**Background**

We are a start-up that flies hot meals from kitchens to drop points in a city. We need a delivery hexacopter with a detachable parcel box. Our first couriers are waiting for it. They take it to each site in a small van and are not technicians.

**Goals**

- Carry 2 kg of food, with room in the box for 240 × 260 × 150 mm.
- Hover for 0.28 h (17 minutes) with that load, on no more than 1,500 W. Our chargers serve 22.2 V packs.
- Let one person swap the box while the aircraft stands on the ground. The box must stay locked if power fails.
- Land by itself on a marked pad 2 m square.
- If all propulsion is lost at 15 m/s, come down at 5 m/s or less, fully loaded.
- Let a person beside the aircraft disable all the motors with one action.

**Constraints**

- For the van, it must shrink by hand to fit a circle of 1.1 m and a shelf height of 0.55 m, without tools or loose parts.
- One person lifts it: 12 kg at most with batteries and empty box.
- It must take a landing at three times its loaded weight without damage and without the box touching the ground.
- It works outdoors, in light rain.
- It flies out of sight, so it needs two independent radio links, and green and red side lights.
- We need 50 aircraft a year, the first of them in four months. The build cost should stay under €12,000 each. Designs and suppliers will change after the first flights, so money sunk in tools counts against a proposal.

The designer's answer:

**What the loads come to**

My mass budget is 9.5 kg with batteries and empty box. Adding up pieces and wiring gives an estimate of 10.6 kg. I size everything for 12.8 kg with the food, which leaves 0.2 kg for changes.

- Hover: 12.8 × 9.81 / 6 = 21 N per rotor. I want twice that, 42 N, for gusts.
- Hard landing: 3 × 126 N / 4 = 94 N per leg.
- Parachute opening at 15 m/s: ½ × 1.225 × 15² × 8 m² × 1.3 = 1,430 N, or 11.4 times the weight.

**Propellers set by the power limit**

Six 18-inch (457 mm) propellers sweep 0.984 m². The ideal hover power is 126^1.5 / √(2 × 1.225 × 0.984) = 910 W, and at 60% overall efficiency that is about 1,500 W. Fifteen-inch propellers would need 18/15 as much, 1,800 W. The hubs stand about 600 mm from the centre and from each other, which leaves 140 mm between tips.

Each motor drives its propeller directly. I estimate 0.45 N m at 4,100 rpm in hover, against 0.5 N m rated and 0.9 N m peak. Thrust rises with torque, so the peak gives the 42 N. That pull is small for the motor's two 5 × 11 mm ball bearings, whose static rating is about 280 N.

Two 12 Ah packs in parallel hold 533 Wh, and 0.28 h at 1,500 W uses 420 Wh. A single large pack would weigh the same, but its failure would stop everything. Either of these can supply the 68 A of hover alone.

**Making 1.65 m fit a van**

Removable arms would mean loose parts and open connectors, so the arms fold. The joint lies 346 mm above the ground and the arm reaches 393 mm beyond it. Folded down, it would hit the ground. Folded up, it would stand 739 mm high. The arms therefore swing 90° sideways, all the same way round, and slightly down. With the blades folded back along them, they fit a circle of 2 × √(285² + 391²) = 0.97 m.

The joint is a 6061 tongue and fork on a 4 mm spring pin. An acetal collar screws onto an M40 × 1.5 thread and draws the two faces together. It stays on the arm when open, and an O-ring brakes it against shaking loose.

Full thrust bends the joint with 42 N × 352 mm = 14.8 N m, which pulls on one side of the 38 mm head with about 390 N. Two newton metres by hand give only some 250 N of preload at a friction of 0.2, which holds 250 N × 19 mm = 4.8 N m about the head's rim. Hover already brings 7.4 N m, so the faces part slightly on one side in flight, and the collar's thread holds them. That stays open: keeping them shut at full thrust takes 14.8 N m / 19 mm = 780 N, even before the acetal creeps. A stronger clamp that still needs no tools has to be worked out, and its stiffness must be tested. A hand-worked catch must also keep the closed collar from turning, since its O-ring alone may not while the faces move. That need is missed. One turn is 1.5 mm, so a notch that let the collar back by 5° would free 0.02 mm, and probably the preload with it. A catch that holds at any angle and stays clear of the folding arm has to be worked out.

**Frame in sheet and tube**

Two 1.5 mm plates of 7075 stand 34 mm apart with six milled root blocks between them. Stub tubes of 25 × 0.8 mm are bonded into the blocks, and arm tubes of 22 × 0.8 mm follow after the fold. The mass limit leaves room for aluminium tubes throughout, but the power limit does not, as the check below shows. The arm tubes and legs are therefore carbon, with most fibres lengthwise so that they are as stiff as aluminium. The stubs stay aluminium, which costs less and bears the squeeze of the parachute's slings. The motor mounts' screws are tightened only lightly on the carbon, as a key screw keeps each mount from turning.

At full thrust the arm tube sees 42 × 292 / 272 mm³ = 45 MPa at its knuckle. The stub's worst case is the landing: 94 × 290 / 357 mm³ = 76 MPa at the block, with the load at the foot's middle.

The legs clamp inboard of the fold, so landings bypass it and the aircraft can stand folded. Each leg is a 14 × 1.2 mm tube, leaning 30°. Its printed socket sees about 19 MPa where its 22 mm neck begins.

**A parachute that does not pull on plastic**

On top of the dome, a 156 mm canister would reach 613 mm, over the shelf height. It stands behind the dome instead and tops out at 462 mm. That moves the centre of mass back by 0.6 × 190 / 12.8 = 9 mm, which the rotors trim.

The printed cradle carries only the canister and the launcher's recoil. The canopy pulls on four aramid lines, slung round the stubs of the leg arms next to the root blocks, with 358 N each. The lines lie in the dome's seam until they are needed.

**Holding the box without power**

An electromagnet would drop the box in a power failure. A single hook in the lid would lift the lid off. So two hooks pass through slots in the card lid and catch plywood battens glued inside the front and rear walls.

One servo turns a double crank with 13 mm arms, and two links push the hooks outward. Shut, the crank rests 6° past centre against a stop, so the load cannot open it. To open at rest, each hook must overcome 19 N × 0.3 friction on a 46 mm lever; the 19 N is half of the parcel's 25 N and of the 14 N from sponge pads on its lid. That is 13 N in each link and 0.34 N m at the crank, against 0.6 N m continuous and 1.75 N m stall.

In flight the box hangs 10 mm above standing ground level. Released, it drops those 10 mm, and its lid lies 4 mm below the centring pegs, so it slides out sideways between the legs. To load, the courier lifts a box onto the pegs, the lid presses a switch and the hooks close.

**Processes for fifty a year**

Moulds for the large shells would cost tens of thousands of euros, hundreds per aircraft, and would freeze the design. Shells, clamps, pods and the bay's covers are therefore printed in PA12 powder. Plates and levers are laser-cut, tubes sawn, and blocks and knuckles milled or turned. The dome is vacuum-formed and the rubber feet are moulded, both on small tools. Motors, speed controllers, folding propellers, batteries, servo, parachute and avionics are bought.

**Wires and the stop button**

Power and throttle wires run inside each arm and through the fold, held by foam bushes. Each arm has a 30 A time-lag fuse, and its speed controller lies on a thermal pad under the motor mount.

The throttle signals pass a buffer that runs only while both the termination unit and a latching button at the rear of the bay hold it on. If the plug of either is pulled, the motors stop too. The price is that a hand reaches the button beneath the gap between the two rear rotors. Each aircraft is therefore delivered with a hand-held transmitter that stops the motors through the termination unit's receiver, from outside the rotors.

**Building and servicing it**

The distribution board, spacers and bay posts go onto the lower plate, then the roots and arms. The upper plate, avionics, legs and lower shell follow. The bay is built on the bench and hung on four posts, and the parachute, upper shell, dome and propellers come last. Packs slide out through the open side of the bay. A propeller comes off by two screws, and the dome by four once the tape over its seam is peeled off.

**Check against the brief**

- Payload and box: 2 kg is the design load. The box has 273 × 291 × 158 mm below its battens, and 269 mm between them to load through. The brief asks for 240 × 260 × 150 mm. Room met; the glued card and battens under 2 kg are to be tested.
- Hover time and power: 0.28 h. With aluminium tubes throughout, 12.8 kg would take 910 / 0.6 = 1,517 W, over the limit. The carbon arm tubes and legs save 0.21 kg of 0.48 kg, at a higher price, and the parcel's large battens cost 0.02 kg, for 1,517 × (12.61 / 12.8)^1.5 = 1,483 W. The avionics' rated 17.5 W make that 1,501 W, before converters and lamps. So the 1,500 W isn't shown: nothing is left for the changes still open, and the 60% is a guess. Mass must come off or the propellers must grow, and the power is to be tested on a thrust stand.
- Box swap and lock without power: on level ground the released lid clears the pegs by 4 mm, and the shut crank rests 6° past centre. Met in geometry; handling to be tested.
- Pad: 1.65 m over the tips fits 2 m, with about 0.17 m on each side for landing error. Landing by itself that closely, with a downward sensor on one leg: to be tested.
- Van: 0.97 m against 1.1 m, and 462 mm against 550 mm. Met.
- Mass: estimated at 10.6 kg against 12 kg; to be weighed.
- Descent: √(2 × 126 / (1.225 × 1.3 × 8)) = 4.4 m/s; to be tested.
- Landing: a leg sinks 3.7 mm and its stub adds about 1.6 mm, of the 10 mm under the box. Plates and sockets add more; to be tested. That is with the load even on four legs. Two legs alone would sink 10.6 mm and double the socket's 19 MPa, so longer legs and a stronger socket have to be worked out for uneven landings.
- Motor stop: one press, on the button or the hand-held transmitter; to be tested.
- Radio links and lights: a 900 MHz radio and a mobile-network modem, each with its own antenna, and coloured arm tips lit by the speed controllers' lamps. All are fitted; range and brightness are to be tested.
- Light rain: missed. There are lapped shells, gaskets and drains, and the box's card is to be bought with a waterproof coating on the outside, which the model doesn't specify yet, its glued laps left bare; these are to be tested. But the battery side of the bay is open and needs a hinged flap. The packs' leads and finger loops stand some 10 mm out beyond the sill, so the flap must bulge over them, and its shape, hinge and latch have to be worked out.
- Cost and first deliveries: not costed. Printed nylon, aluminium stock, carbon tubes and bought units serve both. Neither the €12,000 nor the four months is shown until suppliers' prices and delivery times have been added up.

Two weak spots remain. A canopy opening at full load may leave the battery deck bent by about 0.5 mm, so it must be inspected afterwards. The same jerk pulls the 2.5 kg parcel with 280 N, while the latch is sized for 80 N in flight. The glued battens need a pull test before flights over people. With the sponge pads, each hook then bears (280 + 14) / 2 = 147 N. That bends the 7075 hook with 147 × 9.5 / 43 mm³ = 32 MPa and the printed release frame with 147 × 22.5 / 267 mm³ = 12 MPa, which both can take; the pull test must include the frame's screws. The 147 N act about 10 mm from each batten's glued face. A batten of 90 × 20 mm would pull at the card with 147 × 10 / 4,400 mm³ = 0.33 MPa, and card splits between its layers at roughly 0.3 MPa. The battens therefore measure 120 × 30 mm, for 147 × 10 / 14,500 mm³ = 0.10 MPa.

The box's floor is not yet strong enough to trust, so a safe hold on the parcel in that jerk is still missed. The food then presses on the floor's card flaps with 2 × 9.81 × 11.4 = 224 N. How many layers of card that takes has to be worked out by loading them.

The model that follows doesn't have the collar catch, the stronger joint clamp, the longer legs with stronger sockets, the rain flap, the stronger box floor or the lower hover power yet. Please hand no aircraft to your couriers until it has all six.

design.py (build123d, millimetres) builds the pieces and their assembly, and ends with product, the parts list, where each made piece names the folder of its shop programs. Its other words: bodies: what moves as one, the first standing still; joins: how the copies of a body hold; joints: a tree, each at 0 in the pose drawn; stops: copies that meet at the end of a range; loops: pins that close a linkage; followers: pushed along until they touch; cables: drawn only; order: each copy with the way it comes from, and how far; show: about six seconds of the product at work; yearly: how many are made in a year; spec: the ratings, loads, sizes and flows of such a product; drives: what moves each axis; tools: tool points with their payload; balances: it walks, flies, swims or balances; harnesses: wires and cables with their ends, holds and runs, cut to length. Part 1 of 4:

FILE: design.py
"""Delivery hexacopter with its parcel box. The nose points to -y."""

from functools import cache
from math import atan2, cos, degrees, hypot, isclose, pi, radians, sin, tan

from build123d import *


# ---- Layout
ARMS = (0, 60, 120, 180, 240, 300)
LEG_ARMS, MAST_ARMS, POD_ARM = (60, 120, 240, 300), (0, 180), 300
CCW_ARMS, CW_ARMS = (0, 120, 240), (60, 180, 300)
GREEN_ARMS, RED_ARMS = (120, 180, 240), (0, 60, 300)
ROTOR_TURN = {0: -28, 60: 0, 120: 32, 180: 81, 240: -25, 300: 32}  # each propeller's angle from its arm
FOLD_ROLL, FOLD_SWING = 75, 90  # all arms fold the same way round, sideways and a little down, clear of the ground
TAB_DOWN_ARM = 120
DIHEDRAL = 5
HUB_Z, HUB_GAP, PLATE_T = 333, 34, 1.5
HUB_FLOOR, HUB_ROOF = HUB_Z - HUB_GAP / 2, HUB_Z + HUB_GAP / 2
HUB_UNDER, HUB_TOP = HUB_FLOOR - PLATE_T, HUB_ROOF + PLATE_T
BLOCK_R, FOLD_R, MOTOR_X = 100, 252, 352
FOLD_Z = HUB_Z + (FOLD_R - BLOCK_R) * tan(radians(DIHEDRAL))
M3_CLEAR, M4_CLEAR, PILOT, INSERT_D = 3.4, 4.5, 2.3, 4  # PILOT: for 2.9 tapping screws

# ---- Hub
BLOCK_L, BLOCK_W, BLOCK_POST, BLOCK_CORNER = 30, 31, 8, 4.5
BLOCK_PITCH, BLOCK_WINDOW = (22, 31), (14, 20)
PLATE_REACH, PLATE_LOBE, PLATE_CORE, PLATE_FRONT, PLATE_REAR, PLATE_TONGUE = 116, 40, 100, -126, 132, 62
PLATE_TAIL = (78, 52)  # ties the cradle's spacers to the rear root blocks
SPACER_D, SPACER_THREAD = 6, 11
SIDE_SPACERS = [(x, y) for x in (-80, 80) for y in (-46, 46)]
END_SPACERS = [(-20, -118), (20, -118), (-30, 116), (30, 116)]
SHELL_SPACERS = SIDE_SPACERS + END_SPACERS
CRADLE_SPACERS = [(x, y) for x in (-14, 14) for y in (113, 126)]
POST_X, POST_Y, POST_D, POST_THREAD = 85, 81, 10, 11
POSTS = [(x, y) for x in (-POST_X, POST_X) for y in (-POST_Y, POST_Y)]
WEB_RIM, WEB_FILLET = 9, 5  # the lower plate's webs tie each bay post to its root block

TUBE_WALL, LEG_WALL, BOND_GAP = 0.8, 1.2, 0.1
STUB_D, STUB_L, STUB_END = 25, 160, -8
ARM_D, ARM_L, ARM_START = 22, 314, 9
LEG_D, LEG_L, LEG_START, LEG_X, LEG_LEAN = 14, 360, 26, -42, 30
BUSH_L, BUSH_BORE, BUSH_SQUEEZE = 8, 8.6, 0.4
BUSH_X = {"Stub": STUB_END - STUB_L, "Arm": ARM_START + ARM_L - BUSH_L}
BLOCK_X = -(FOLD_R - BLOCK_R) / cos(radians(DIHEDRAL))

# ---- Folding joint: x from the butt faces outward
HEAD_D, CABLE_BORE, EDGE = 38, 17, 0.5
HINGE_Z, LUG_R, TONGUE_W, FORK_W, RELIEF, CHEEK_TOP, CHEEK_CORNER = -13, 4, 8, 8.2, 6, -8.4, 2.6
HINGE_D, HINGE_L, HINGE_WALL, HINGE_SLOT = 4, 20, 0.8, 0.48  # an ISO 8752 spring pin grips the tongue with about 1.3 N m
ROOT_HEAD, BARREL_D, ROOT_END, ROOT_KEY = -17, 31, -50, -35
THREAD_D, THREAD_PITCH, THREAD_TO = 40, 1.5, -5.5  # on the root's head
ARM_HEAD, GUIDE_TO, SHANK_D, NECK_D, NECK_END, ARM_KEY = 10, 48, 30, 27.2, 60, 56
RING_BORE, RING_CORD, RING_X, GROOVE_W = 27.5, 1.5, 14, 2  # a greased O-ring, squeezed by 12%, brakes the collar's last turns
COLLAR_D, COLLAR_NECK_D, COLLAR_TAIL_D, COLLAR_END, COLLAR_STEP = 48, 39.5, 40, 28, 12
COLLAR_BORE, COLLAR_TAIL_BORE, COLLAR_THREAD_TO, COLLAR_TRAVEL = 38.4, 30.15, -2, 25.5
TAB_REACH, TAB_L, TAB_T, FLUTE_D, FLUTE_FROM = 37, 10, 5, 8, -8
FLUTES = [(27 * cos(radians(a)), 27 * sin(radians(a))) for a in range(15, 360, 30)]

# ---- Motor mount and pod: origin on the tube's axis under the motor
MOUNT_D, MOUNT_TOP, MOUNT_UNDER = 52, 13.5, 10
SLEEVE_D, SLEEVE_FROM, SLEEVE_TO, YOKE_TO, MOUNT_BORE = 26, -72, -33, -26, 18
TUBE_STOP = ARM_START + ARM_L - MOTOR_X
EAR_REACH, EAR_H, EAR_BLEND, SLIT, SLIT_TO, NECK_W, NECK_BLEND = 22, 10, 6.5, 1.2, -40, 28, 6
EAR_SCREWS, MOUNT_KEY = [(-65, 18.5), (-52, 18.5)], -58  # the key screw clocks the motor on its arm
PHASE_Y, PHASE_SLOT, SHAFT_OPENING = 18, (13, 7), 11
POD_WALL, POD_PCD, POD_SEAT, POD_NOSE, TIP_LENS = 1.4, 42, -3.1, 37, (19, 13)
ESC_FROM, ESC_TO, ESC_W, ESC_H = -12, 21, 18, 8

# ---- Motor: four M3 on a 25 circle; propeller seat with a 4 pilot and M3 at 12 centres
MOTOR_D, MOTOR_H, MOTOR_BASE, MOTOR_PCD, PROP_PITCH, PROP_PILOT = 51, 26, 5, 25, 12, 4
STATOR_D, STACK, TOWER_D, TOWER_H, SHAFT_D = 44, 12, 16, 20.5, 5
BEARING_D, BEARING_W, BEARING_Z = 11, 5, (1.5, 15.5)  # 685ZZ

# ---- Folding propeller, 18 x 6.1 inch, bought balanced
BLADE_PIVOT, ROOT_D, ROOT_T, YOKE_T, CAP_T, YOKE_W, HELIX_PITCH = 16, 16, 5, 5, 1.5, 20, 155
PIVOT_D, THRUST_D, THRUST_T = 6.5, 13, 0.5  # each blade turns on a plain post between two PTFE washers
PIVOT_L = ROOT_T + 2 * THRUST_T
BLADE_FOLD = (-121, 131)
BLADE_LAND = 0.4  # leading and trailing edges
BLADE_ROWS = [  # radius, chord, thickness, share of the full twist
    (20, 11, 4.2, 0), (32, 17, 4.2, 0.25), (48, 30, 4, 0.7), (70, 40, 3.8, 1), (100, 40, 3.4, 1),
    (135, 35, 2.9, 1), (170, 29, 2.4, 1), (200, 22, 2, 1), (218, 16, 1.7, 1), (228.5, 8, 1.4, 1)]

# ---- Leg clamps, masts, feet, sensor pod
CLAMP_FROM, CLAMP_TO, CLAMP_NOSE, CLAMP_W, CLAMP_H, CLAMP_GAP, CLAMP_SEAT = -54, -18, -64, 70, 22, 0.6, 4.7
CLAMP_BOLTS, NUT_POCKET, WASHER_POCKET = [(x, y) for x in (-45, -27) for y in (-22, 22)], 5.8, 11
SOCKET_D, SOCKET_ROOT_D, SOCKET_END, PINCH_X, PINCH_W, PINCH_AT, PLAIN_T = 22, 32, 68, 15, 10, 61, 0.5
FOOT_D, FOOT_L, FOOT_SOLE, FOOT_EDGE = 22, 24, 4, 1.5
MAST_FOOT, MAST_HEAD, MAST_D, DISH_D, DISH_TOP, PUCK_D, PUCK_H = (-33, 0, 14), (-24, 0, 60), 12, 50, 66, 47, 6
SENSOR_ALONG, SENSOR_AT, SENSOR_D, SENSOR_H, SENSOR_SEAT = 217, (-21, 20, -35), 33, 11, 19

# ---- Shell and dome
HULL_ROWS = [  # z, half width, front, rear, fullness
    (288, 99, -141, 123, 2.7), (308, 111, -154, 135, 2.7), (328, 119, -164, 142, 2.7), (348, 122, -168, 144, 2.6),
    (368, 117, -164, 143, 2.4), (388, 107, -156, 138, 2.1), (408, 93, -144, 130, 2)]
SHELL_UNDER, SHELL_SPLIT, SHELL_TOP, SHELL_WALL, SHELL_TAB, SHELL_RECESS = 310, 342, 397, 1.4, 4.5, 2
LOBE_END, LOBE_R, LOBE_ROOT_R, LOBE_L, LOBE_BLEND = -64.5, 19, 27, 100, 20
LAP_H, LAP_T, LAP_GAP = 4, 1.2, 0.3  # the lower half's lip stands inside the upper half
SEAL_X, SEAL_L, SEAL_D, SEAL_BORE, SEAL_LEAD = -72, 5, 38, 23, 3  # foam, squeezed by a quarter, closes each lobe round its stub
VENT, VENTS = (3, 16), [(i * x, -128) for i in (-1, 1) for x in (31, 37, 43)]  # air inlets and drains under the nose
DOME_A, DOME_B, DOME_Y, DOME_H, DOME_WALL, GASKET_T, GASKET_FREE = 100, 142, -8, 57, 1.4, 2.8, 4
DOME_SKIRT, DOME_CROWN = (0.98, 14), [(0.92, 29), (0.74, 44), (0.45, 54)]  # share of the base, height
DOME_Z, DOME_SCREW_Z, DOME_SCREW_ANGLES = SHELL_TOP + GASKET_T, 8, (40, 140, 230, 310)
ANTENNAS, ANTENNA_D, ANTENNA_L, SMA_NUT, SMA_HOLE = [(-24, 140), (24, 140)], 9, 46, 2, 6.5  # SMA bulkhead

# ---- Parachute
CHUTE_Y, CHUTE_D, CHUTE_Z, CHUTE_H, CHUTE_CAP, CHUTE_PCD, CUP_WALL, CUP_FLOOR, CRADLE_W = 190, 82, 306, 156, 14, 56, 3, 5, 44
FIRE_Z, FIRE_NOTCH = HUB_TOP + 2, 5
CANOPY_Z = 45  # the packed canopy's seat in the canister
BRIDLE_R = {60: 128.5, 120: 128.5, 240: 139.5, 300: 139.5}  # where each line of the bridle rises from its stub
SLING_W, SLING_T, SLING_EYE, LINE_D, LINE_HOLE, RISER_D = 10, 1.2, 5, 3, 4.5, 5

# ---- Avionics
BOARD_T, BOARD_HOLE = 1.6, 3.2
PDB_APOTHEM, PDB_TONGUE, PDB_STAND = 44, (30, 200), 10
PDB_HOLES = [(x, y) for x in (-38, 38) for y in (-22, 22)] + [(0, -74), (0, 74)]
PDB_Z, PACK_PAD_Y, PACK_PAD_X, PACK_PAD_HOLE = HUB_FLOOR + PDB_STAND, 94, 7, 4.4
DAMPERS, DAMPER_H, DAMPER_NECK, FC_TRAY = [(x, y) for x in (-28, 28) for y in (-34, 34)], 10, 6, (70, 84)
FC_SIZE, FC_Z = (44, 80, 14), HUB_TOP + DAMPER_H + PLATE_T
FC_PORTS = {"outputs": (0, -35, 11), "gnss 1": (14, -25, 4), "gnss 2": (-14, -25, 4), "radio": (0, -25, 4),
            "power 1": (-7, 35, 6), "power 2": (7, 35, 6), "computer": (-14, 25, 3), "termination": (14, 25, 3)}  # x, y, JST GH pins
COMPUTER_AT, COMPUTER_SIZE, COMPUTER_PAD_T, COMPUTER_FAN = (-62, 0), (42, 70, 16), 0.5, 25
COMPUTER_Z = HUB_TOP + COMPUTER_PAD_T
COMPUTER_PORTS = {"power": (13, -29, 4), "camera": (0, -29, 4), "sensor": (-13, -29, 4), "serial": (12, 29, 3), "modem": (-6, 29, 4)}
RADIO_AT, MODEM_AT, RADIO_SIZE, RADIO_PORTS, RADIO_COAX = (57, -20), (57, 20), (28, 34, 10), {"data": (-6, -11, 4)}, (7, 10)
TERMINATOR_AT, TERMINATOR_SIZE, TERMINATOR_PORTS = (0, 93), (44, 26, 18), {"cut": (-10, -7, 5), "link": (12, -7, 3), "fire": (0, 7, 2)}

# ---- Bay
BAY_UNDER, TRAY_TOP, TRAY_SIZE, TRAY_CORNER, BAY_WALL, BAY_SCREW_Z = 207, 236, (210.2, 320.2), 22.1, 1.2, 231
HOOD_ROWS = [(226, 107, 162, 24), (250, 107, 162, 24), (276, 102, 140, 24), (281, 98, 120, 22), (309, 96, 113, 22)]  # z, half sizes, corner
HOOD_WALL, HOOD_OPENING, HOOD_SILL, BAY_SCREW_PITCH = 1.4, 216, 242, 62
HOOD_X, HOOD_Y = HOOD_ROWS[0][1:3]
HOOD_TABS = [(x, y) for x in (-88, 88) for y in (-115, 115)]
LAMP_AT, LAMP_YAW, LAMP_TILT, LAMP_D, LENS_D, LAMP_SEAT, LAMP_BOARD_D = (103, 158, 257), 60, 12, 36, 32, 8, 31
TAIL_Z, TAIL_Y, TAIL_SIZE, TAIL_SEAT, TAIL_SCREWS = 247, 169, (70, 14), 6, [(-40, 0), (40, 0)]
BUTTON_AT, BUTTON_BOSS, TRAY_BEAD_Z, TRAY_BEAD = (60, 166, 248), 24, 216, (1.5, 3)
CAMERA_SIZE, CAMERA_AT = 28, (0, -154, 291)
SENSOR_CABLE_EXIT = (72, -115, 300)
DECK_Z, DECK_T, DECK_BEND, DECK_X, DECK_Y, DECK_LIP, DECK_STOP = 247.5, 1.5, 1.5, 94, 126, 12, (144, 23)
DECK_TOP = DECK_Z + DECK_T
DECK_WINDOWS = [(x, y, w, 52) for x, w in ((-77, 18), (7, 38)) for y in (-42, 42)] + [(54, y, 40, 26) for y in (-100, 100)]
DECK_CABLE = (21, 97)
PACK_SIZE, PACK_Y, MAT_T, STRAP_W, STRAP_T = (184, 71, 55), 37, 3, 20, 1.2
RACK_WINDOW, RACK_DIVIDER = (76.5, 60), 2
RACK_X, RACK_W, RACK_TOP_W, RACK_SILL, RACK_BAR, RACK_POST = 45, 10, 20, 1, 2.5, 7
RACK_SIDE = RACK_DIVIDER / 2 + RACK_WINDOW[0]
RACK_SCREW = RACK_SIDE + RACK_POST / 2
RACK_PAD, RACK_PAD_TIP, SIDE_PAD_Z = (20, 25, 7), 10, 15
LINER, LINER_T, LINER_X = (38, 146), 0.5, (-71, -20, 20, 71)  # keeps the pouches off the deck's metal
RIBBON_W, RIBBON_T, RIBBON_Z, RIBBON_LOOP = 10, 0.5, 33, (22, 24)
PACK_Z = DECK_TOP + RACK_SILL
PACK_X = DECK_X - DECK_T - 0.75 * MAT_T - PACK_SIZE[0] / 2  # the strap presses the packs into the mats
XT90_X, XT90_Y, XT90_Z, XT90_PITCH, HOLDER_SCREWS = -60, 97, 272, 30, (12, 24)
BAY_BOARD_AT, BAY_BOARD, BAY_BOARD_PITCH, BAY_STAND, CLINCH_D = (55, 0), (52, 88), (43, 60), 8.5, 4.2

# ---- Parcel release
CRANK_Z, CRANK_R, OVER_CENTRE, CRANK_SWING, EYE_R, LEVER_T, LINK_T, PIN_HOLE, PIN_D = 229, 13, 6, 120, 4.5, 4, 2, 3, 2.95
HOOK_Y, HOOK_Z, HOOK_PIN, HOOK_TOE, TOE_RAMP = 136.5, 240, (6, -20.5), -46, 3  # open, the hooks stand clear above a box on the ground
HOOK_OUTLINE = [(-4, 0), (-12, -32), (-12, HOOK_TOE - 4), (-5, HOOK_TOE - 8), (9, HOOK_TOE - TOE_RAMP - 2.5), (9, HOOK_TOE - TOE_RAMP), (1.5, HOOK_TOE),
                (-4, HOOK_TOE), (-4, -32), (10.5, -24), (10.5, -18), (4, 0)]
LINK_Y, LINK_Z, LINK_X = HOOK_Y + HOOK_PIN[0], HOOK_Z + HOOK_PIN[1], LEVER_T / 2 + 0.1
DEAD_CENTRE = degrees(atan2(LINK_Z - CRANK_Z, LINK_Y))
CRANK_PINS = [(CRANK_R * cos(radians(a)), CRANK_R * sin(radians(a))) for a in (DEAD_CENTRE - OVER_CENTRE, 180 - DEAD_CENTRE - OVER_CENTRE)]
LINK_L = hypot(LINK_Y - CRANK_PINS[0][0], LINK_Z - CRANK_Z - CRANK_PINS[0][1])
CLEVIS_GAP, CLEVIS_W, LINK_GRIP, PIVOT_GRIP = 4.5, 12.5, 6.2, 12.6
PIN_HEAD, CLIP_GROOVE, PIN_TAIL = (5.5, 1.2), (2.3, 0.7), 2  # DIN 6799 groove
SERVO_X, SERVO_CASE, SERVO_MID, SERVO_PITCH, HORN_PITCH = -19.4, (40.4, 20), -10.1, (49.5, 10), 14  # standard servo
SERVO_HOLES = [(SERVO_MID + i * SERVO_PITCH[0] / 2, j * SERVO_PITCH[1] / 2) for i in (-1, 1) for j in (-1, 1)]
HORN_SCREWS = [(HORN_PITCH / 2 * cos(radians(a)), HORN_PITCH / 2 * sin(radians(a))) for a in (60, 240)]
FRAME_SCREWS = [(x, y) for x in (-10, 10) for y in (-114, 114)] + [(-22, -82), (-22, 82)]
SWITCH_AT, SWITCH_PRESSED = (-16, 66, 215), 4.72  # degrees that the lid holds the lever in
PAD_SIZE, PAD_T, PAD_X, PAD_Y = (10, 10), 4, 80, 143
GUIDES, GUIDE_D, GUIDE_TIP, GUIDE_HOLE = [(-50, 0), (50, 0)], 20, 8, 21

BOX_SIZE, BOX_Z, LID_SIZE, CARD_T, CARD_BEND, FLAP, FLAP_GAP = (276, 296, 192.5), 10, (286, 306, 53), 1.5, 1.5, 25, 0.1
LID_TOP = BOX_Z + BOX_SIZE[2] + CARD_T
HAND_HOLE, HAND_Z, HAND_CORNER = (70, 28), 131, 8
FLOOR_MITRE, FLOOR_LAP, FLOOR_SEAM = 75, 20, 3  # the bottom's four flaps
LID_SLOT, LID_SLOT_Y, BATTEN, BATTEN_NOTCH = (20, 52), 114, (120, 30, 12), (30, 22)

# ---- Catalogue parts: V3 microswitch with long lever, grommet, ISO 7093 washer, 12 mm push button
SWITCH_L = 27.8  # body length
SWITCH_H = 15.9  # body height
SWITCH_T = 10.3  # body thickness
SWITCH_HOLE = 3.1  # mounting holes
SWITCH_HX = 22.2  # holes' distance along the body
SWITCH_HY = 10.3  # holes' distance across the body
SWITCH_PLUNGER = 6.3  # plunger's place along the body, from its middle
SWITCH_FREE = 10.75  # plunger's top above the body's middle, free
SWITCH_TAB = 4.8  # width of the push-on terminals
SWITCH_TAB_T = 0.5  # terminals' thickness
SWITCH_TAB_L = 8  # terminals' length
SWITCH_HINGE = -11.5  # lever's hinge along the body, from its middle
SWITCH_TILT = 6.89  # lever's slope when free
SWITCH_LEVER = 50  # lever's length from its hinge to its tip or to the roller's axis
SWITCH_ROLLER = 0  # roller's diameter, 0 for a plain lever
GROMMET_HOLE = 18  # hole in the panel
GROMMET_T = 1.5  # panel thickness
GROMMET_BORE = 14  # bore, for the cable
GROMMET_OD = 23  # flange diameter
GROMMET_F = 2  # flange thickness, each side
GROMMET_H = 5.5  # height over all
GROMMET_SKIN = 0  # skin that closes the bore at the outer face, 0 if open
WASHER_HOLE = 3.2  # hole
WASHER_D = 9  # outer diameter
WASHER_T = 0.8  # thickness
BUTTON_D = 12  # barrel thread
BUTTON_HEAD = 14  # head, and the nut across its flats
BUTTON_DEPTH = 18  # behind the panel's front, without the tabs
BUTTON_TAB_L = 5  # tabs' length
BUTTON_PANEL = 2  # panel thickness

CUT, UP = Mode.SUBTRACT, (Align.CENTER, Align.CENTER, Align.MIN)
X, Y, Z = Vector(1, 0, 0), Vector(0, 1, 0), Vector(0, 0, 1)
FLIP = Rot(180, 0, 0)


# ---- Frames
def facing(at, along):
    return Plane(at, z_dir=along).location


def arm(a):
    return Rot(0, 0, a) * Pos(FOLD_R, 0, FOLD_Z) * Rot(0, -DIHEDRAL, 0)


def root(a):
    return Rot(0, 0, a) * Pos(BLOCK_R, 0, HUB_Z)


def fold(a):
    return arm(a) * Rot(FOLD_ROLL, 0, 0)


def cap(a):
    """A clamp's cap lies over a leg and under a mast."""
    return arm(a) * Rot(180 * (a in LEG_ARMS), 0, 0)


def tip(a):
    return arm(a) * Pos(MOTOR_X, 0, 0)


def motor(a):
    return tip(a) * Pos(0, 0, MOUNT_TOP)


def rotor(a, z=0):
    return motor(a) * Rot(0, 0, ROTOR_TURN[a]) * Pos(0, 0, z)


def sling(a):
    """On a stub's axis, under a line of the bridle."""
    return arm(a) * Pos((BRIDLE_R[a] + 1.5 - FOLD_R) / cos(radians(DIHEDRAL)), 0, 0)


def lamp(i, j):
    yaw, tilt = radians(LAMP_YAW), radians(LAMP_TILT)
    return Plane((i * LAMP_AT[0], j * LAMP_AT[1], LAMP_AT[2]), x_dir=(-j * sin(yaw), i * cos(yaw), 0),
                 z_dir=(i * cos(yaw) * cos(tilt), j * sin(yaw) * cos(tilt), sin(tilt))).location


def dome_screw(angle):
    """On the dome's skirt, z outward, in the dome's own frame."""
    c, s, lean = cos(radians(angle)), sin(radians(angle)), (1 - DOME_SKIRT[0]) / DOME_SKIRT[1]
    share = 1 - lean * DOME_SCREW_Z
    return facing((DOME_A * share * c, DOME_B * share * s, DOME_SCREW_Z), (c / DOME_A, s / DOME_B, lean))


def linkage(x, y, z, turn=0):
    """A flat piece of the release: its own x along +y, its thickness along +x."""
    return Plane((x, y, z), x_dir=Y, z_dir=X).location * Rot(0, 0, turn)


LEVEL = Rot(0, DIHEDRAL, 0)  # from an arm's frame back to level
LEG = Pos(LEG_X, 0, 0) * Rot(0, 180 - LEG_LEAN + DIHEDRAL, 0)  # in an arm's frame: z down the leg, x inboard
SENSOR_POD = arm(POD_ARM) * Pos((LEG * Pos(0, 0, SENSOR_ALONG)).position) * LEVEL
SENSOR_CLAMP = Rot(0, -LEG_LEAN, 0)  # in the pod's frame: z up the leg, x outboard
SENSOR_SCREWS = [facing(Vector(SENSOR_AT) + (0, j * SENSOR_SEAT, 5), j * Y) for j in (-1, 1)]
DOME = Pos(0, DOME_Y, DOME_Z)
DOME_LUGS = [DOME * dome_screw(a) * Pos(0, 0, -DOME_WALL - 0.2) for a in DOME_SCREW_ANGLES]
CHUTE = Pos(0, CHUTE_Y, CHUTE_Z)
LAMPS = [(-1, -1), (1, -1), (-1, 1), (1, 1)]
TAIL = Plane((0, TAIL_Y, TAIL_Z), x_dir=-X, z_dir=Y).location
BUTTON = Plane(BUTTON_AT, x_dir=-X, z_dir=Y).location
BAY_SCREWS = [facing(at, out) for k in (-BAY_SCREW_PITCH, 0, BAY_SCREW_PITCH)
              for at, out in (((k, -HOOD_Y, BAY_SCREW_Z), -Y), ((k, HOOD_Y, BAY_SCREW_Z), Y), ((HOOD_X, k, BAY_SCREW_Z), X))]
CAMERA_SCREWS = [facing(Vector(CAMERA_AT) + (i * (CAMERA_SIZE / 2 + 2.5), 0, 0), i * X) for i in (-1, 1)]
BAY_BOARD_HOLES = [(BAY_BOARD_AT[0] + i * BAY_BOARD_PITCH[0] / 2, j * BAY_BOARD_PITCH[1] / 2) for i in (-1, 1) for j in (-1, 1)]
SERVO = linkage(SERVO_X, 0, CRANK_Z)
SWITCH = Plane(SWITCH_AT, x_dir=Y, z_dir=-X).location
SWITCH_SCREWS = [(i * SWITCH_HX / 2, -i * SWITCH_HY / 2) for i in (-1, 1)]
LEVER_PIVOT = Pos(SWITCH_HINGE, SWITCH_H / 2 + 0.25, SWITCH_T / 2)


def grid(dx, dy):
    return [(i * dx / 2, j * dy / 2) for i in (-1, 1) for j in (-1, 1)]


def bolt_circle(d):
    return [(d / 2 * cos(radians(a)), d / 2 * sin(radians(a))) for a in (45, 135, 225, 315)]


# ---- Features, for use inside a BuildPart
def pad(x0, x1, y0, y1, z0, z1, mode=Mode.ADD):
    with Locations(((x0 + x1) / 2, (y0 + y1) / 2, (z0 + z1) / 2)):
        Box(abs(x1 - x0), abs(y1 - y0), abs(z1 - z0), mode=mode)


def boss(places, d, z0, z1, mode=Mode.ADD):
    """A cylinder from z0 to z1 along the z of each place."""
    with Locations(*places):
        with Locations((0, 0, z0)):
            Cylinder(d / 2, z1 - z0, align=UP, mode=mode)


def bore(places, d, z0, z1):
    boss(places, d, z0, z1, CUT)


def half_section(points, plane=Plane.XZ):
    with BuildSketch(plane) as section:
        with BuildLine():
            Polyline(*points, close=True)
        make_face()
    return section.sketch


HERE, ALONG_X = [(0, 0)], [Rot(0, 90, 0)]


# ---- Hub
def hub_outline(windows, webs=False):
    with BuildSketch() as outline:
        Circle(PLATE_CORE)
        with PolarLocations(PLATE_REACH / 2, len(ARMS)):
            RectangleRounded(PLATE_REACH, PLATE_LOBE, 5)
        with Locations((0, (PLATE_FRONT + PLATE_REAR) / 2)):
            RectangleRounded(PLATE_TONGUE, PLATE_REAR - PLATE_FRONT, 8)
        with Locations((0, PLATE_REAR - PLATE_TAIL[1] / 2)):
            RectangleRounded(*PLATE_TAIL, 10)
        if webs:
            x, y = POST_X + WEB_RIM, POST_Y + WEB_RIM
            RectangleRounded(2 * x, 2 * y, WEB_RIM)
            sides = outline.edges().filter_by(GeomType.LINE).filter_by(lambda e: isclose(abs(e.center().X), x) or isclose(abs(e.center().Y), y))
            fillet([side.vertices().sort_by(SortBy.DISTANCE)[0] for side in sides], WEB_FILLET)
        with PolarLocations(62, windows):
            RectangleRounded(30, 36, 8, mode=CUT)
        with Locations(*[Rot(0, 0, a) * Pos(66, 0) for a in LEG_ARMS]):
            Circle(9, mode=CUT)
        Circle(24, mode=CUT)
        with PolarLocations(BLOCK_R, len(ARMS)):
            with Locations(*grid(*BLOCK_PITCH)):
                Circle(M3_CLEAR / 2, mode=CUT)
        with Locations(*SHELL_SPACERS, *CRADLE_SPACERS):
            Circle(M3_CLEAR / 2, mode=CUT)
    return outline.sketch


def make_lower_plate():
    with BuildPart() as plate:
        with BuildSketch():
            add(hub_outline(2, webs=True))
            with Locations((0, -PACK_PAD_Y), (0, PACK_PAD_Y)):
                RectangleRounded(50, 22, 6, mode=CUT)  # wires from the bay
            with Locations(*POSTS):
                Circle(M4_CLEAR / 2, mode=CUT)
            with Locations(*PDB_HOLES):
                Circle(M3_CLEAR / 2, mode=CUT)
        extrude(amount=PLATE_T)
    return plate.part


def make_upper_plate():
    with BuildPart() as plate:
        with BuildSketch():
            add(hub_outline(1))  # whole under the computer
            with Locations((0, -62), (0, 62)):
                RectangleRounded(38, 24, 6, mode=CUT)  # over the distribution board's sockets
            with Locations((0, -PACK_PAD_Y)):
                RectangleRounded(50, 22, 6, mode=CUT)
            with Locations(*DAMPERS):
                Circle(DAMPER_NECK / 2, mode=CUT)
        extrude(amount=PLATE_T)
    return plate.part


def make_root_block():
    with BuildPart() as block:
        with BuildSketch() as plan:
            Rectangle(BLOCK_L, BLOCK_W)
            with Locations(*grid(*BLOCK_PITCH)):
                Circle(BLOCK_POST / 2)
            fillet([v for v in plan.vertices() if abs(v.X) < BLOCK_PITCH[0] / 2], BLOCK_CORNER)
            RectangleRounded(*BLOCK_WINDOW, BLOCK_CORNER, mode=CUT)
        extrude(amount=HUB_GAP / 2, both=True)
        bore([Rot(0, 90 - DIHEDRAL, 0)], STUB_D + BOND_GAP, -BLOCK_L, BLOCK_L)
        for side in (Rot(0, 0, 0), FLIP):
            holes = [side * Pos(x, y, HUB_GAP / 2) for x, y in grid(*BLOCK_PITCH)]
            bore(holes, 3, -8, 0)
            bore(holes, 2.5, -10, 0)
        bore([facing((0, 0, 0), Y)], 3, BLOCK_WINDOW[1] / 2 + 1, BLOCK_W)
    return block.part


def pillar(d, length, thread, core, deep):
    with BuildPart() as rod:
        Cylinder(d / 2, length, align=UP)
        chamfer(rod.edges().filter_by(GeomType.CIRCLE), 0.3)
        ends = [Pos(0, 0, length), FLIP]
        bore(ends, thread, -deep, 0)
        bore(ends, core, -deep - 2, 0)
    return rod.part


def make_hub_spacer():
    return pillar(SPACER_D, HUB_GAP, 3, 2.5, SPACER_THREAD)


def make_bay_post():
    return pillar(POST_D, HUB_UNDER - DECK_TOP, 4, 3.3, POST_THREAD)


# ---- Arms
STUB_KEYS = [(BLOCK_X, Y, 3.1), (ROOT_KEY, -Z, 3.1)]
ARM_KEYS = [(ARM_KEY, -Z, 2.55), (MOTOR_X + MOUNT_KEY, -Z, 2.55)]


def tube(d, start, length, keys=(), wall=TUBE_WALL):
    with BuildPart() as pipe:
        with BuildSketch(Plane.YZ.offset(start)):
            Circle(d / 2)
            Circle(d / 2 - wall, mode=CUT)
        extrude(amount=length)
        for x, side, hole in keys:
            bore([facing((x, 0, 0), side)], hole, 0, d)
    return pipe.part


def make_stub_tube():
    return tube(STUB_D, STUB_END - STUB_L, STUB_L, STUB_KEYS)


def make_arm_tube():
    return tube(ARM_D, ARM_START, ARM_L, ARM_KEYS)


def make_leg():
    return tube(LEG_D, LEG_START, LEG_L, wall=LEG_WALL)


def cable_bush(tube_d):
    """Grips the wires in a tube's end."""
    with BuildPart() as bush:
        boss(HERE, tube_d - 2 * TUBE_WALL + BUSH_SQUEEZE, 0, BUSH_L)
        bore(HERE, BUSH_BORE, 0, BUSH_L)
    return bush.part


def make_stub_bush():
    return cable_bush(STUB_D)


def make_arm_bush():
    return cable_bush(ARM_D)


HINGE = [facing((0, 0, HINGE_Z), Y)]
ROOT_KEY_HOLE, ARM_KEY_HOLE = (Rot(-FOLD_ROLL, 0, 0) * facing((x, 0, 0), -Z) for x in (ROOT_KEY, ARM_KEY))  # both face the ground


def make_root_knuckle():
    head, socket, thread = HEAD_D / 2, (STUB_D + BOND_GAP) / 2, THREAD_D / 2
    with BuildPart() as knuckle:
        revolve(half_section([
            (LUG_R, CABLE_BORE / 2), (LUG_R, head), (THREAD_TO, head), (THREAD_TO - thread + head, thread), (ROOT_HEAD, thread),
            (ROOT_HEAD, BARREL_D / 2), (ROOT_END + EDGE, BARREL_D / 2), (ROOT_END, BARREL_D / 2 - EDGE), (ROOT_END, socket + EDGE),
            (ROOT_END + EDGE, socket), (STUB_END, socket), (STUB_END, CABLE_BORE / 2)]), Axis.X)
        with BuildSketch(Plane.XZ):  # the butt face, round the fork's lugs
            Rectangle(2 * LUG_R, COLLAR_D, align=(Align.MIN, Align.CENTER))
            with Locations((0, HINGE_Z)):
                Circle(LUG_R - 0.02, mode=CUT)
        extrude(amount=HEAD_D, both=True, mode=CUT)
        pad(-RELIEF, LUG_R, -FORK_W / 2, FORK_W / 2, -HEAD_D, 0, CUT)  # the slot's floor stops the folded arm
        with BuildSketch(Plane.YZ.offset(-LUG_R)):  # flats for the pin's ends
            with Locations(*[(j * (HINGE_L / 2 + 10), CHEEK_TOP - 10) for j in (-1, 1)]):
                RectangleRounded(20, 20, CHEEK_CORNER)
        extrude(amount=2 * LUG_R, mode=CUT)
        bore(HINGE, HINGE_D, -head, head)
        bore([ROOT_KEY_HOLE], 3, 0, head)
    return knuckle.part


def make_arm_knuckle():
    head, socket, neck, shank = HEAD_D / 2, (ARM_D + BOND_GAP) / 2, NECK_D / 2, SHANK_D / 2
    with BuildPart() as knuckle:
        revolve(half_section([
            (-LUG_R, CABLE_BORE / 2), (-LUG_R, head), (ARM_HEAD - EDGE, head), (ARM_HEAD, head - EDGE), (ARM_HEAD, shank),
            (RING_X - GROOVE_W / 2, shank), (RING_X - GROOVE_W / 2, RING_BORE / 2), (RING_X + GROOVE_W / 2, RING_BORE / 2), (RING_X + GROOVE_W / 2, shank),
            (GUIDE_TO - shank + neck, shank), (GUIDE_TO, neck),
            (NECK_END - EDGE, neck), (NECK_END, neck - EDGE), (NECK_END, socket + EDGE), (NECK_END - EDGE, socket),
            (ARM_START, socket), (ARM_START, CABLE_BORE / 2)]), Axis.X)
        with BuildSketch(Plane.XZ):  # the butt face, round the tongue
            Rectangle(2 * LUG_R, COLLAR_D, align=(Align.MAX, Align.CENTER))
            with Locations((0, HINGE_Z)):
                Circle(LUG_R - 0.02, mode=CUT)
        extrude(amount=HEAD_D, both=True, mode=CUT)
        for j in (-1, 1):
            pad(-LUG_R, RELIEF, j * TONGUE_W / 2, j * HEAD_D, -HEAD_D, HINGE_Z + 2 * LUG_R, CUT)  # room for the fork
        bore(HINGE, HINGE_D, -head, head)
        bore([ARM_KEY_HOLE], 2.5, 0, head)
    return knuckle.part


def collar_tail():
    with BuildSketch() as tail:
        Circle(COLLAR_TAIL_D / 2)
        RectangleRounded(TAB_T, TAB_REACH, 1.5, align=(Align.CENTER, Align.MIN))
        fillet([v for v in tail.vertices() if 1 < v.Y < COLLAR_TAIL_D / 2], FLUTE_D / 2 + 0.3)
    return tail.sketch


def make_lock_collar():
    """A union nut: it screws onto the root, and its shoulder draws the arm's head against the butt face."""
    mouth, neck = THREAD_D / 2, COLLAR_END - TAB_L
    with BuildPart() as collar:
        revolve(half_section([
            (ROOT_HEAD, mouth + EDGE), (ROOT_HEAD, COLLAR_D / 2 - 1.5), (ROOT_HEAD + 1.5, COLLAR_D / 2), (COLLAR_STEP, COLLAR_D / 2),
            (neck - 1, COLLAR_NECK_D / 2), (neck, COLLAR_NECK_D / 2), (neck, 0), (ARM_HEAD + 2 * EDGE, 0),
            (ARM_HEAD + 2 * EDGE, COLLAR_TAIL_BORE / 2 - EDGE), (ARM_HEAD, COLLAR_TAIL_BORE / 2 + EDGE), (ARM_HEAD, COLLAR_BORE / 2),
            (COLLAR_THREAD_TO, COLLAR_BORE / 2), (COLLAR_THREAD_TO, mouth), (ROOT_HEAD + EDGE, mouth)], Plane.XY), Axis.X)
        extrude(Plane.YZ.offset(neck) * collar_tail(), TAB_L, dir=X)
        bore(ALONG_X, COLLAR_TAIL_BORE, ARM_HEAD, COLLAR_END)
        with BuildSketch(Plane.YZ.offset(FLUTE_FROM)):
            with Locations(*FLUTES):
                Circle(FLUTE_D / 2)
        extrude(amount=neck - FLUTE_FROM, mode=CUT)
    return collar.part


def sleeve_section():
    with BuildSketch() as section:
        Circle(SLEEVE_D / 2)
        Rectangle(EAR_REACH, EAR_H, align=(Align.MIN, Align.CENTER))
        fillet([v for v in section.vertices() if 0 < v.X < SLEEVE_D / 2], EAR_BLEND)
    return section.sketch


def yoke_section():
    """The sleeve's section, squared up to the motor's seat."""
    with BuildSketch() as section:
        Circle(MOUNT_TOP)
        Rectangle(2 * MOUNT_TOP, MOUNT_TOP, align=(Align.CENTER, Align.MIN))
        Rectangle(EAR_REACH, EAR_H, align=(Align.MIN, Align.CENTER))
        fillet([v for v in section.vertices() if 0 < v.X < EAR_REACH - 1 and abs(v.Y) < EAR_H], EAR_BLEND)
    return section.sketch


def mount_plan():
    with BuildSketch() as plan:
        Circle(MOUNT_D / 2)
        Rectangle(-YOKE_TO, NECK_W, align=(Align.MAX, Align.CENTER))
        fillet([v for v in plan.vertices() if YOKE_TO + 1 < v.X < 0], NECK_BLEND)
    return plan.sketch


def make_motor_mount():
    with BuildPart() as mount:
        extrude(Plane.YZ.offset(SLEEVE_FROM) * sleeve_section(), SLEEVE_TO - SLEEVE_FROM, dir=X)
        extrude(Plane.YZ.offset(SLEEVE_TO) * yoke_section(), YOKE_TO - SLEEVE_TO, dir=X)
        extrude(Plane.XY.offset(MOUNT_UNDER) * mount_plan(), MOUNT_TOP - MOUNT_UNDER, dir=Z)
        bore(ALONG_X, ARM_D + 0.05, SLEEVE_FROM, TUBE_STOP)
        bore(ALONG_X, MOUNT_BORE, TUBE_STOP, YOKE_TO)
        chamfer([e for e in mount.edges().group_by(Axis.X)[0] if e.is_closed], EDGE)
        with BuildSketch():  # the slit runs out on the saw's radius
            SlotCenterPoint((SLEEVE_FROM, EAR_REACH + 8), (SLIT_TO - 8, EAR_REACH + 8), 40)
        extrude(amount=SLIT / 2, both=True, mode=CUT)
        bore(EAR_SCREWS, M3_CLEAR, 0, EAR_H)
        bore(EAR_SCREWS, 3, -EAR_H, 0)
        bore([(MOUNT_KEY, 0)], 2.5, -SLEEVE_D, 0)
        bore(bolt_circle(MOTOR_PCD), M3_CLEAR, MOUNT_UNDER, MOUNT_TOP)
        bore(bolt_circle(POD_PCD), 2.5, MOUNT_UNDER, MOUNT_TOP)
        bore(HERE, SHAFT_OPENING, MOUNT_UNDER, MOUNT_TOP)
        with BuildSketch(Plane.XY.offset(MOUNT_UNDER)):
            with Locations((0, PHASE_Y)):
                SlotOverall(*PHASE_SLOT)
        extrude(amount=MOUNT_TOP, mode=CUT)
    return mount.part


def make_motor_pod():
    floor = POD_WALL - MOUNT_TOP
    with BuildPart() as pod:
        revolve(half_section([(0, -MOUNT_TOP), (MOUNT_D / 2 - 6, -MOUNT_TOP), (MOUNT_D / 2, 7 - MOUNT_TOP), (MOUNT_D / 2, MOUNT_UNDER), (0, MOUNT_UNDER)]))
        with BuildSketch(Plane.YZ):  # neck, flush with the mount's yoke
            Polygon((-7, -MOUNT_TOP), (7, -MOUNT_TOP), (MOUNT_TOP, -5), (MOUNT_TOP, MOUNT_UNDER), (-MOUNT_TOP, MOUNT_UNDER), (-MOUNT_TOP, -5), align=None)
        extrude(amount=YOKE_TO)
        pad(-MOUNT_D, YOKE_TO + 0.3, -MOUNT_D, MOUNT_D, -MOUNT_D, MOUNT_D, CUT)
        with BuildSketch(Plane.YZ):
            RectangleRounded(TIP_LENS[0] + 3, TIP_LENS[1] + 3, 5.5)
        extrude(amount=POD_NOSE)
        inner = MOUNT_D / 2 - POD_WALL
        revolve(half_section([(0, floor), (inner - 5.3, floor), (inner, floor + 6.2), (inner, MOUNT_UNDER), (0, MOUNT_UNDER)]), mode=CUT)
        with BuildSketch(Plane.YZ):
            RectangleRounded(TIP_LENS[0] + 0.5, TIP_LENS[1] + 0.5, 4.25)
        extrude(amount=POD_NOSE, mode=CUT)
        with BuildSketch(Plane.YZ):  # wires from the tube
            SlotCenterPoint((0, MOUNT_UNDER), (0, 0), MOUNT_BORE + 2)
        extrude(amount=YOKE_TO, mode=CUT)
        for x in (-4, 16):
            pad(x - 0.8, x + 0.8, -7, 7, floor, 0)  # ribs keep the speed controller on its pad
        boss(bolt_circle(POD_PCD), 7.6, POD_SEAT - 4, MOUNT_UNDER)
        bore(bolt_circle(POD_PCD), 2.9, POD_SEAT, MOUNT_UNDER)
        bore(bolt_circle(POD_PCD), 5.2, -MOUNT_TOP, POD_SEAT)
        with BuildSketch(Plane.XY.offset(floor)):
            with Locations((1, 0), (6, 0), (11, 0)):
                SlotOverall(20, 2, rotation=90)  # vents and drains
        extrude(amount=-POD_WALL, mode=CUT)
    return pod.part


def make_tip_lens():
    with BuildPart() as lens:
        with BuildSketch():
            RectangleRounded(TIP_LENS[0] + 3, TIP_LENS[1] + 3, 5.5)
        extrude(amount=4)
        fillet(lens.edges().group_by(Axis.Z)[-1], 3)
        with BuildSketch():
            RectangleRounded(*TIP_LENS, 4)
        extrude(amount=-3)
    return lens.part


def make_speed_controller():
    with BuildPart() as esc:
        pad(ESC_FROM, ESC_TO, -ESC_W / 2, ESC_W / 2, 0, ESC_H)
        fillet(esc.edges().filter_by(Axis.X), 1.5)
        pad(ESC_TO, ESC_TO + 2, -4, 4, 1, 5)  # its lamp
    return esc.part


def make_thermal_pad():
    with BuildPart() as sheet:
        pad(ESC_FROM, ESC_TO, -5.5, 5.5, ESC_H, MOUNT_UNDER)
    return sheet.part


def make_motor_base():
    with BuildPart() as base:
        with BuildSketch():
            Circle(MOTOR_D / 2 - 0.5)
            with PolarLocations(PHASE_Y, 4):
                SlotOverall(*PHASE_SLOT, rotation=90, mode=CUT)
        extrude(amount=MOTOR_BASE)
        boss(HERE, TOWER_D, 0, TOWER_H)
        bore(bolt_circle(MOTOR_PCD), 3, 0, MOTOR_BASE)
        bore(HERE, BEARING_D - 1.5, 0, TOWER_H)
        bore(HERE, BEARING_D, 0, BEARING_Z[0] + BEARING_W)
        bore(HERE, BEARING_D, BEARING_Z[1], TOWER_H)
    return base.part


def make_motor_stator():
    middle = (MOTOR_BASE + 0.5 + TOWER_H) / 2
    with BuildPart() as stator:
        with Locations((0, 0, middle)):
            Cylinder(STATOR_D / 2, STACK)
            Cylinder(TOWER_D / 2, STACK, mode=CUT)
            with PolarLocations(STATOR_D / 2 - 4, 12, 15):
                Box(12, 1, STACK, mode=CUT)
            with PolarLocations(STATOR_D / 2 - 5.5, 12):
                Box(8, 5, STACK + 3)  # coils
    return stator.part


def make_motor_bearing():
    with BuildPart() as bearing:
        boss(HERE, BEARING_D, 0, BEARING_W)
        bore(HERE, SHAFT_D, 0, BEARING_W)
        with BuildSketch(Plane.XY, Plane.XY.offset(BEARING_W - 0.3)):  # shields
            Circle(BEARING_D / 2 - 0.9)
            Circle(SHAFT_D / 2 + 0.9, mode=CUT)
        extrude(amount=0.3, mode=CUT)
    return bearing.part


def make_motor_bell():
    with BuildPart() as bell:
        boss(HERE, MOTOR_D, MOTOR_BASE + 0.8, MOTOR_H - 1)
        chamfer(bell.edges().group_by(Axis.Z)[-1], 1)
        bore(HERE, MOTOR_D - 3, 0, MOTOR_H - 3)
        with BuildSketch(Plane.XY.offset(MOTOR_BASE + 2)):  # magnets
            with PolarLocations(STATOR_D / 2 + 1.3, 14):
                Rectangle(2, 8)
        extrude(amount=STACK)
        with BuildSketch(Plane.XY.offset(MOTOR_H - 3)):
            with PolarLocations(16.5, 6, 30):
                RectangleRounded(11, 10, 3)
        extrude(amount=3, mode=CUT)
        boss(HERE, 18, MOTOR_H - 5.2, MOTOR_H)
        boss(HERE, SHAFT_D - 0.04, 1, MOTOR_H)
        boss(HERE, SHAFT_D + 1.8, 0.4, BEARING_Z[0] - 0.05)  # circlip
        boss(HERE, PROP_PILOT, MOTOR_H, MOTOR_H + YOKE_T)
        bore([(0, j * PROP_PITCH / 2) for j in (-1, 1)], 3, MOTOR_H - 5.2, MOTOR_H)
    return bell.part


PIVOTS, PROP_SCREWS = [(-BLADE_PIVOT, 0), (BLADE_PIVOT, 0)], [(0, -PROP_PITCH / 2), (0, PROP_PITCH / 2)]


def propeller_plate(thickness):
    with BuildPart() as plate:
        with BuildSketch():
            SlotCenterToCenter(2 * BLADE_PIVOT, THRUST_D + 1)
            Circle(YOKE_W / 2 + 0.5)
        extrude(amount=thickness)
    return plate.part


def make_propeller_yoke():
    with BuildPart() as yoke:
        add(propeller_plate(YOKE_T))
        boss(PIVOTS, PIVOT_D, YOKE_T, YOKE_T + PIVOT_L)  # the screws draw the cap onto these posts, not onto the blades
        bore(PIVOTS, 4, 0, YOKE_T + PIVOT_L)
        bore(HERE, PROP_PILOT + 0.03, 0, YOKE_T)
        bore(PROP_SCREWS, M3_CLEAR, 0, YOKE_T)
    return yoke.part


def make_propeller_cap():
    with BuildPart() as cap:
        add(propeller_plate(CAP_T))
        bore(PIVOTS, 4.2, 0, CAP_T)
        bore(PROP_SCREWS, 6.2, 0, CAP_T)  # the yoke's screws pass through
    return cap.part


def make_blade_washer():
    return washer(PIVOT_D + 0.1, THRUST_D, THRUST_T)


def blade_line(row, hand, side):
    """Points from the leading to the trailing edge: the back (side 1), the face (-1) or the mean line (0)."""
    r, chord, thick, twist = row
    slope, points = twist * HELIX_PITCH / (2 * pi * r), []
    for share, full in ((0, 0), (0.1, 0.65), (0.3, 1), (0.55, 0.85), (0.8, 0.45), (1, 0)):
        y = (0.5 - 0.1 * twist - share) * chord
        camber = 0.14 * twist * chord * share * (1 - share)
        points.append(Vector(r - BLADE_PIVOT, hand * y, slope * y + camber + side * (BLADE_LAND + (thick - BLADE_LAND) * full) / 2))
    return points


def blade_section(row, hand):
    back, face = blade_line(row, hand, 1), blade_line(row, hand, -1)
    steps = [0, 0.12, 0.32, 0.56, 0.8, 1]
    return Face(Wire([Edge.make_spline(back, parameters=steps), Edge.make_line(back[-1], face[-1]),
                      Edge.make_spline(face, parameters=steps), Edge.make_line(face[0], back[0])]))


def blade(hand):
    with BuildPart() as wing:
        loft([blade_section(row, hand) for row in BLADE_ROWS])
        revolve(half_section([(0, -ROOT_T / 2), (ROOT_D / 2 - 0.1, -ROOT_T / 2), (ROOT_D / 2, 0), (ROOT_D / 2 - 0.1, ROOT_T / 2), (0, ROOT_T / 2)], Plane.YZ))
        bore(HERE, PIVOT_D + 0.08, -ROOT_T, ROOT_T)
    return wing.part


def make_blade_ccw():
    return blade(1)


def make_blade_cw():
    return blade(-1)


# ---- Leg clamps, masts, legs
def clamp_half(side, captive_nuts=False):
    with BuildPart() as half:
        with BuildSketch(Plane.YZ.offset(CLAMP_FROM)) as section:
            Polygon((CLAMP_W / 2, -2), (CLAMP_W / 2, 2), (8, CLAMP_H), (-8, CLAMP_H), (-CLAMP_W / 2, 2), (-CLAMP_W / 2, -2), (-8, -CLAMP_H), (8, -CLAMP_H), align=None)
            fillet([v for v in section.vertices() if abs(v.Y) > CLAMP_SEAT], 14)
        extrude(amount=CLAMP_TO - CLAMP_FROM)
        revolve(half_section([(CLAMP_NOSE, 0), (CLAMP_NOSE, LOBE_R + 1), (CLAMP_FROM, CLAMP_H - 0.5), (CLAMP_FROM, 0)], Plane.XY), Axis.X)
        pad(2 * CLAMP_NOSE, 0, -CLAMP_W, CLAMP_W, side * CLAMP_GAP / 2, -side * CLAMP_W, CUT)
        bore(CLAMP_BOLTS, M3_CLEAR, -CLAMP_H, CLAMP_H)
        with BuildSketch(Plane.XY.offset(side * CLAMP_SEAT)):
            with Locations(*CLAMP_BOLTS):
                if captive_nuts:
                    RegularPolygon(NUT_POCKET / 2, 6, major_radius=False)
                else:
                    Circle(WASHER_POCKET / 2)
        extrude(amount=side * CLAMP_H, mode=CUT)
    return half.part


def clamp_bores():
    bore(ALONG_X, BARREL_D - 0.03, CLAMP_NOSE, CLAMP_TO)
    bore(ALONG_X, 2 * (LOBE_R - SHELL_WALL), CLAMP_NOSE, CLAMP_FROM + 2)
    bore([facing((ROOT_KEY, 0, 0), -Z)], 6, 0, BARREL_D / 2 + 3.5)  # keys on the knuckle's screw head


def pinch_ear(place, slit_from=-18):
    """Ears, bolt hole and slit of a pinch clamp round the leg, which runs along the place's z."""
    with Locations(place):
        pad(0, PINCH_X + 4.5, -PINCH_W / 2, PINCH_W / 2, -6, 6)
        bore([facing((PINCH_X, 0, 0), Y)], M3_CLEAR, -PINCH_W / 2, PINCH_W / 2)
        pad(0, 2 * PINCH_X, -SLIT / 2, SLIT / 2, slit_from, 18, CUT)


def make_clamp_cap():
    with BuildPart() as half:
        add(clamp_half(-1))
        clamp_bores()
    return half.part

def make_leg_socket():
    with BuildPart() as socket:
        add(clamp_half(-1))
        revolve(half_section([(0, 12), (SOCKET_ROOT_D / 2, 12), (SOCKET_ROOT_D / 2, 28), (SOCKET_D / 2, PINCH_AT - 4), (SOCKET_D / 2, SOCKET_END), (0, SOCKET_END)],
                             Plane(LEG * Plane.YZ.location)), Axis(LEG))
        pinch_ear(LEG * Pos(0, 0, PINCH_AT), -12)
        bore([LEG * facing((0, 0, PINCH_AT - 12), X)], 2.5, 0, SOCKET_ROOT_D)  # the slit ends in a round hole
        with Locations(LEG * Pos(0, 0, SOCKET_END)):
            CounterSinkHole(LEG_D / 2 + 0.1, LEG_D / 2 + 0.8, SOCKET_END - LEG_START, 90)
        bore(ALONG_X, COLLAR_D + 2, CLAMP_TO, 0)  # room for the collar
        clamp_bores()
    return socket.part


def make_mast():
    stem = Vector(MAST_HEAD) - Vector(MAST_FOOT)
    along, dish = [LEVEL * facing(MAST_FOOT, stem)], LEVEL * Pos(MAST_HEAD[0], 0, DISH_TOP)
    with BuildPart() as mast:
        add(clamp_half(1, captive_nuts=True))
        boss(along, MAST_D, 0, stem.length)
        boss(along, MAST_D + 4, 0, 10)
        revolve(half_section([(0, -10), (8, -10), (13, -5), (DISH_D / 2, -2), (DISH_D / 2, 2), (PUCK_D / 2 + 0.3, 2), (PUCK_D / 2 + 0.3, 0), (0, 0)],
                             Plane(dish * Plane.XZ.location)), Axis(dish))
        bore(along, MAST_D / 2, -4, stem.length + 9)
        pad(CLAMP_NOSE + 4, MAST_FOOT[0] + 3, -2, 2, 0, BARREL_D / 2 + 3.8, CUT)  # cable way into the shell
        clamp_bores()
    return mast.part


def make_gnss_receiver():
    with BuildPart() as puck:
        Cylinder(PUCK_D / 2, PUCK_H, align=UP)
        fillet(puck.edges().group_by(Axis.Z)[-1], 3.5)
    return puck.part


def make_foot():
    with BuildPart() as foot:
        Cylinder(FOOT_D / 2, FOOT_L, align=UP)
        fillet(foot.edges().group_by(Axis.Z)[0], FOOT_EDGE)
        with Locations((0, 0, FOOT_L)):
            CounterSinkHole(LEG_D / 2, LEG_D / 2 + 1, FOOT_L - FOOT_SOLE, 90)
    return foot.part


def make_sensor_pod():
    with BuildPart() as pod:
        for at, d in ((SENSOR_AT, 42), ((-19, 19, -20), 38), ((-13, 16, -5), 27), ((-7, 11, 5), 14)):
            with BuildSketch(Plane(at)):
                Circle(d / 2)
        loft()
        boss([SENSOR_CLAMP], SOCKET_D, -15, 15)
        pinch_ear(SENSOR_CLAMP)
        bore([SENSOR_CLAMP], LEG_D + 0.2, -40, 40)
        bore([SENSOR_AT], SENSOR_D + 0.4, 0, SENSOR_H)
        with Locations(Vector(SENSOR_AT) + (0, 0, SENSOR_H)):
            Cone(14, 5, 12, align=UP, mode=CUT)
        bore([SENSOR_AT], 7, 0, 50)  # cable way
        bore(SENSOR_SCREWS, 2.9, -5, 0)
        bore(SENSOR_SCREWS, 5.5, 0, 4)
    return pod.part


def make_landing_sensor():
    with BuildPart() as sensor:
        Cylinder(SENSOR_D / 2, SENSOR_H, align=UP)
        boss([(-6, 0)], 12, -2, 0)  # camera lens
        bore([(8, -5), (8, 5)], 7, 0, 1)  # range finder's windows
        bore([Pos(-Vector(SENSOR_AT)) * s for s in SENSOR_SCREWS], 2.5, -9, 0)
    return sensor.part


# ---- Shell
def hull_section(z, half, front, rear, full, wall):
    points = []
    for k in range(16):
        c, s = cos(radians(90 + 22.5 * k)), sin(radians(90 + 22.5 * k))
        reach = (abs(c) ** full + abs(s) ** full) ** (-1 / full)
        points.append(Vector((half - wall) * reach * c, (front + rear) / 2 + ((rear - front) / 2 - wall) * reach * s, z))
    return Face(Wire([Edge.make_spline(points, periodic=True, parameters=list(range(17)))]))


def hull(wall):
    """The lobed body, or with a wall the room inside it."""
    with BuildPart() as body:
        loft([hull_section(*row, wall) for row in HULL_ROWS])
        with Locations(*[arm(a) * Pos(LOBE_END + wall, 0, 0) * Rot(0, -90, 0) for a in ARMS]):
            Cone(LOBE_R - wall, LOBE_ROOT_R - wall, LOBE_L, align=UP)
        fillet([e for f in body.faces().filter_by(GeomType.CONE) for e in f.edges().filter_by(GeomType.BSPLINE)], LOBE_BLEND + wall)
        boss(ANTENNAS, 15 - 2 * wall, HUB_TOP + 8 + wall, DOME_Z)
        pad(-FOLD_R, FOLD_R, -FOLD_R, FOLD_R, SHELL_UNDER + wall, SHELL_TOP - wall, Mode.INTERSECT)
    return body.part


@cache
def shell():
    """Both halves of the shell, before they are parted."""
    feet = [(lug * Pos(0, 0, -4.2)).position for lug in DOME_LUGS]
    with BuildPart() as room:
        add(hull(SHELL_WALL))
        with Locations(*[(x + 24 * x / abs(x), y, HUB_TOP) for x, y in SIDE_SPACERS]):
            Box(60, 12, SHELL_TAB, align=UP, mode=CUT)  # tabs that lie on the upper plate
        with Locations(*[(x, y + 24 * y / abs(y), HUB_TOP) for x, y in END_SPACERS]):
            Box(10, 60, SHELL_TAB, align=UP, mode=CUT)
        bore(SHELL_SPACERS, 10, SHELL_UNDER, HUB_UNDER)  # pads under the lower plate
    with BuildPart() as rim:
        with BuildSketch(Plane((0, DOME_Y, SHELL_TOP - 1))):  # lip inside the gasket
            Ellipse(DOME_A - 4.5, DOME_B - 4.5)
            Ellipse(DOME_A - 6, DOME_B - 6, mode=CUT)
        extrude(amount=7)
        boss(DOME_LUGS, 9, -8, 0)
        boss([(p.X, p.Y) for p in feet], 5, DOME_Z + 1.7, DOME_Z + DOME_SCREW_Z - 3)
        bore(DOME_LUGS, INSERT_D, -6.5, 0)
    with BuildPart() as openings:
        with BuildSketch(Plane((0, DOME_Y, SHELL_TOP - 2))):
            Ellipse(DOME_A - 7, DOME_B - 7)
        extrude(amount=3)
        with BuildSketch(Plane.XY.offset(SHELL_UNDER - 1)):
            RectangleRounded(136, 216, 20)
            with Locations(*POSTS):
                Circle(POST_D / 2 + 0.5)
        extrude(amount=3)
        pad(-CRADLE_W / 2 - 0.5, CRADLE_W / 2 + 0.5, PLATE_REAR, CHUTE_Y, HUB_FLOOR - 0.5, HUB_ROOF + 0.5)
        pad(-FIRE_NOTCH / 2, FIRE_NOTCH / 2, PLATE_REAR, CHUTE_Y, HUB_ROOF, FIRE_Z + FIRE_NOTCH / 2)  # firing lead
        boss([Rot(0, 0, a) * Pos(r, 0) for a, r in BRIDLE_R.items()], LINE_HOLE, HUB_TOP + 20, SHELL_TOP)  # the bridle's lines
        with BuildSketch(Plane.XY.offset(SHELL_UNDER - 1)):
            with Locations(*VENTS):
                SlotOverall(VENT[1], VENT[0], rotation=90)
        extrude(amount=3)
        boss(SHELL_SPACERS, M3_CLEAR, SHELL_UNDER - 1, HUB_TOP + SHELL_TAB + 1)
        boss(SHELL_SPACERS, 6.4, SHELL_UNDER - 1, SHELL_UNDER + SHELL_RECESS)  # keeps the heads off the batteries
        boss(ANTENNAS, SMA_HOLE, SHELL_TOP - 2, SHELL_TOP + 1)
    with BuildPart() as skin:
        add(hull(0))
        add(rim.part)
        add(room.part, mode=CUT)
        add(openings.part, mode=CUT)
    return skin.part


def hull_slice(wall, z0, z1):
    with BuildPart() as layer:
        add(hull(wall))
        pad(-FOLD_R, FOLD_R, -FOLD_R, FOLD_R, SHELL_SPLIT + z0, SHELL_SPLIT + z1, Mode.INTERSECT)
    return layer.part
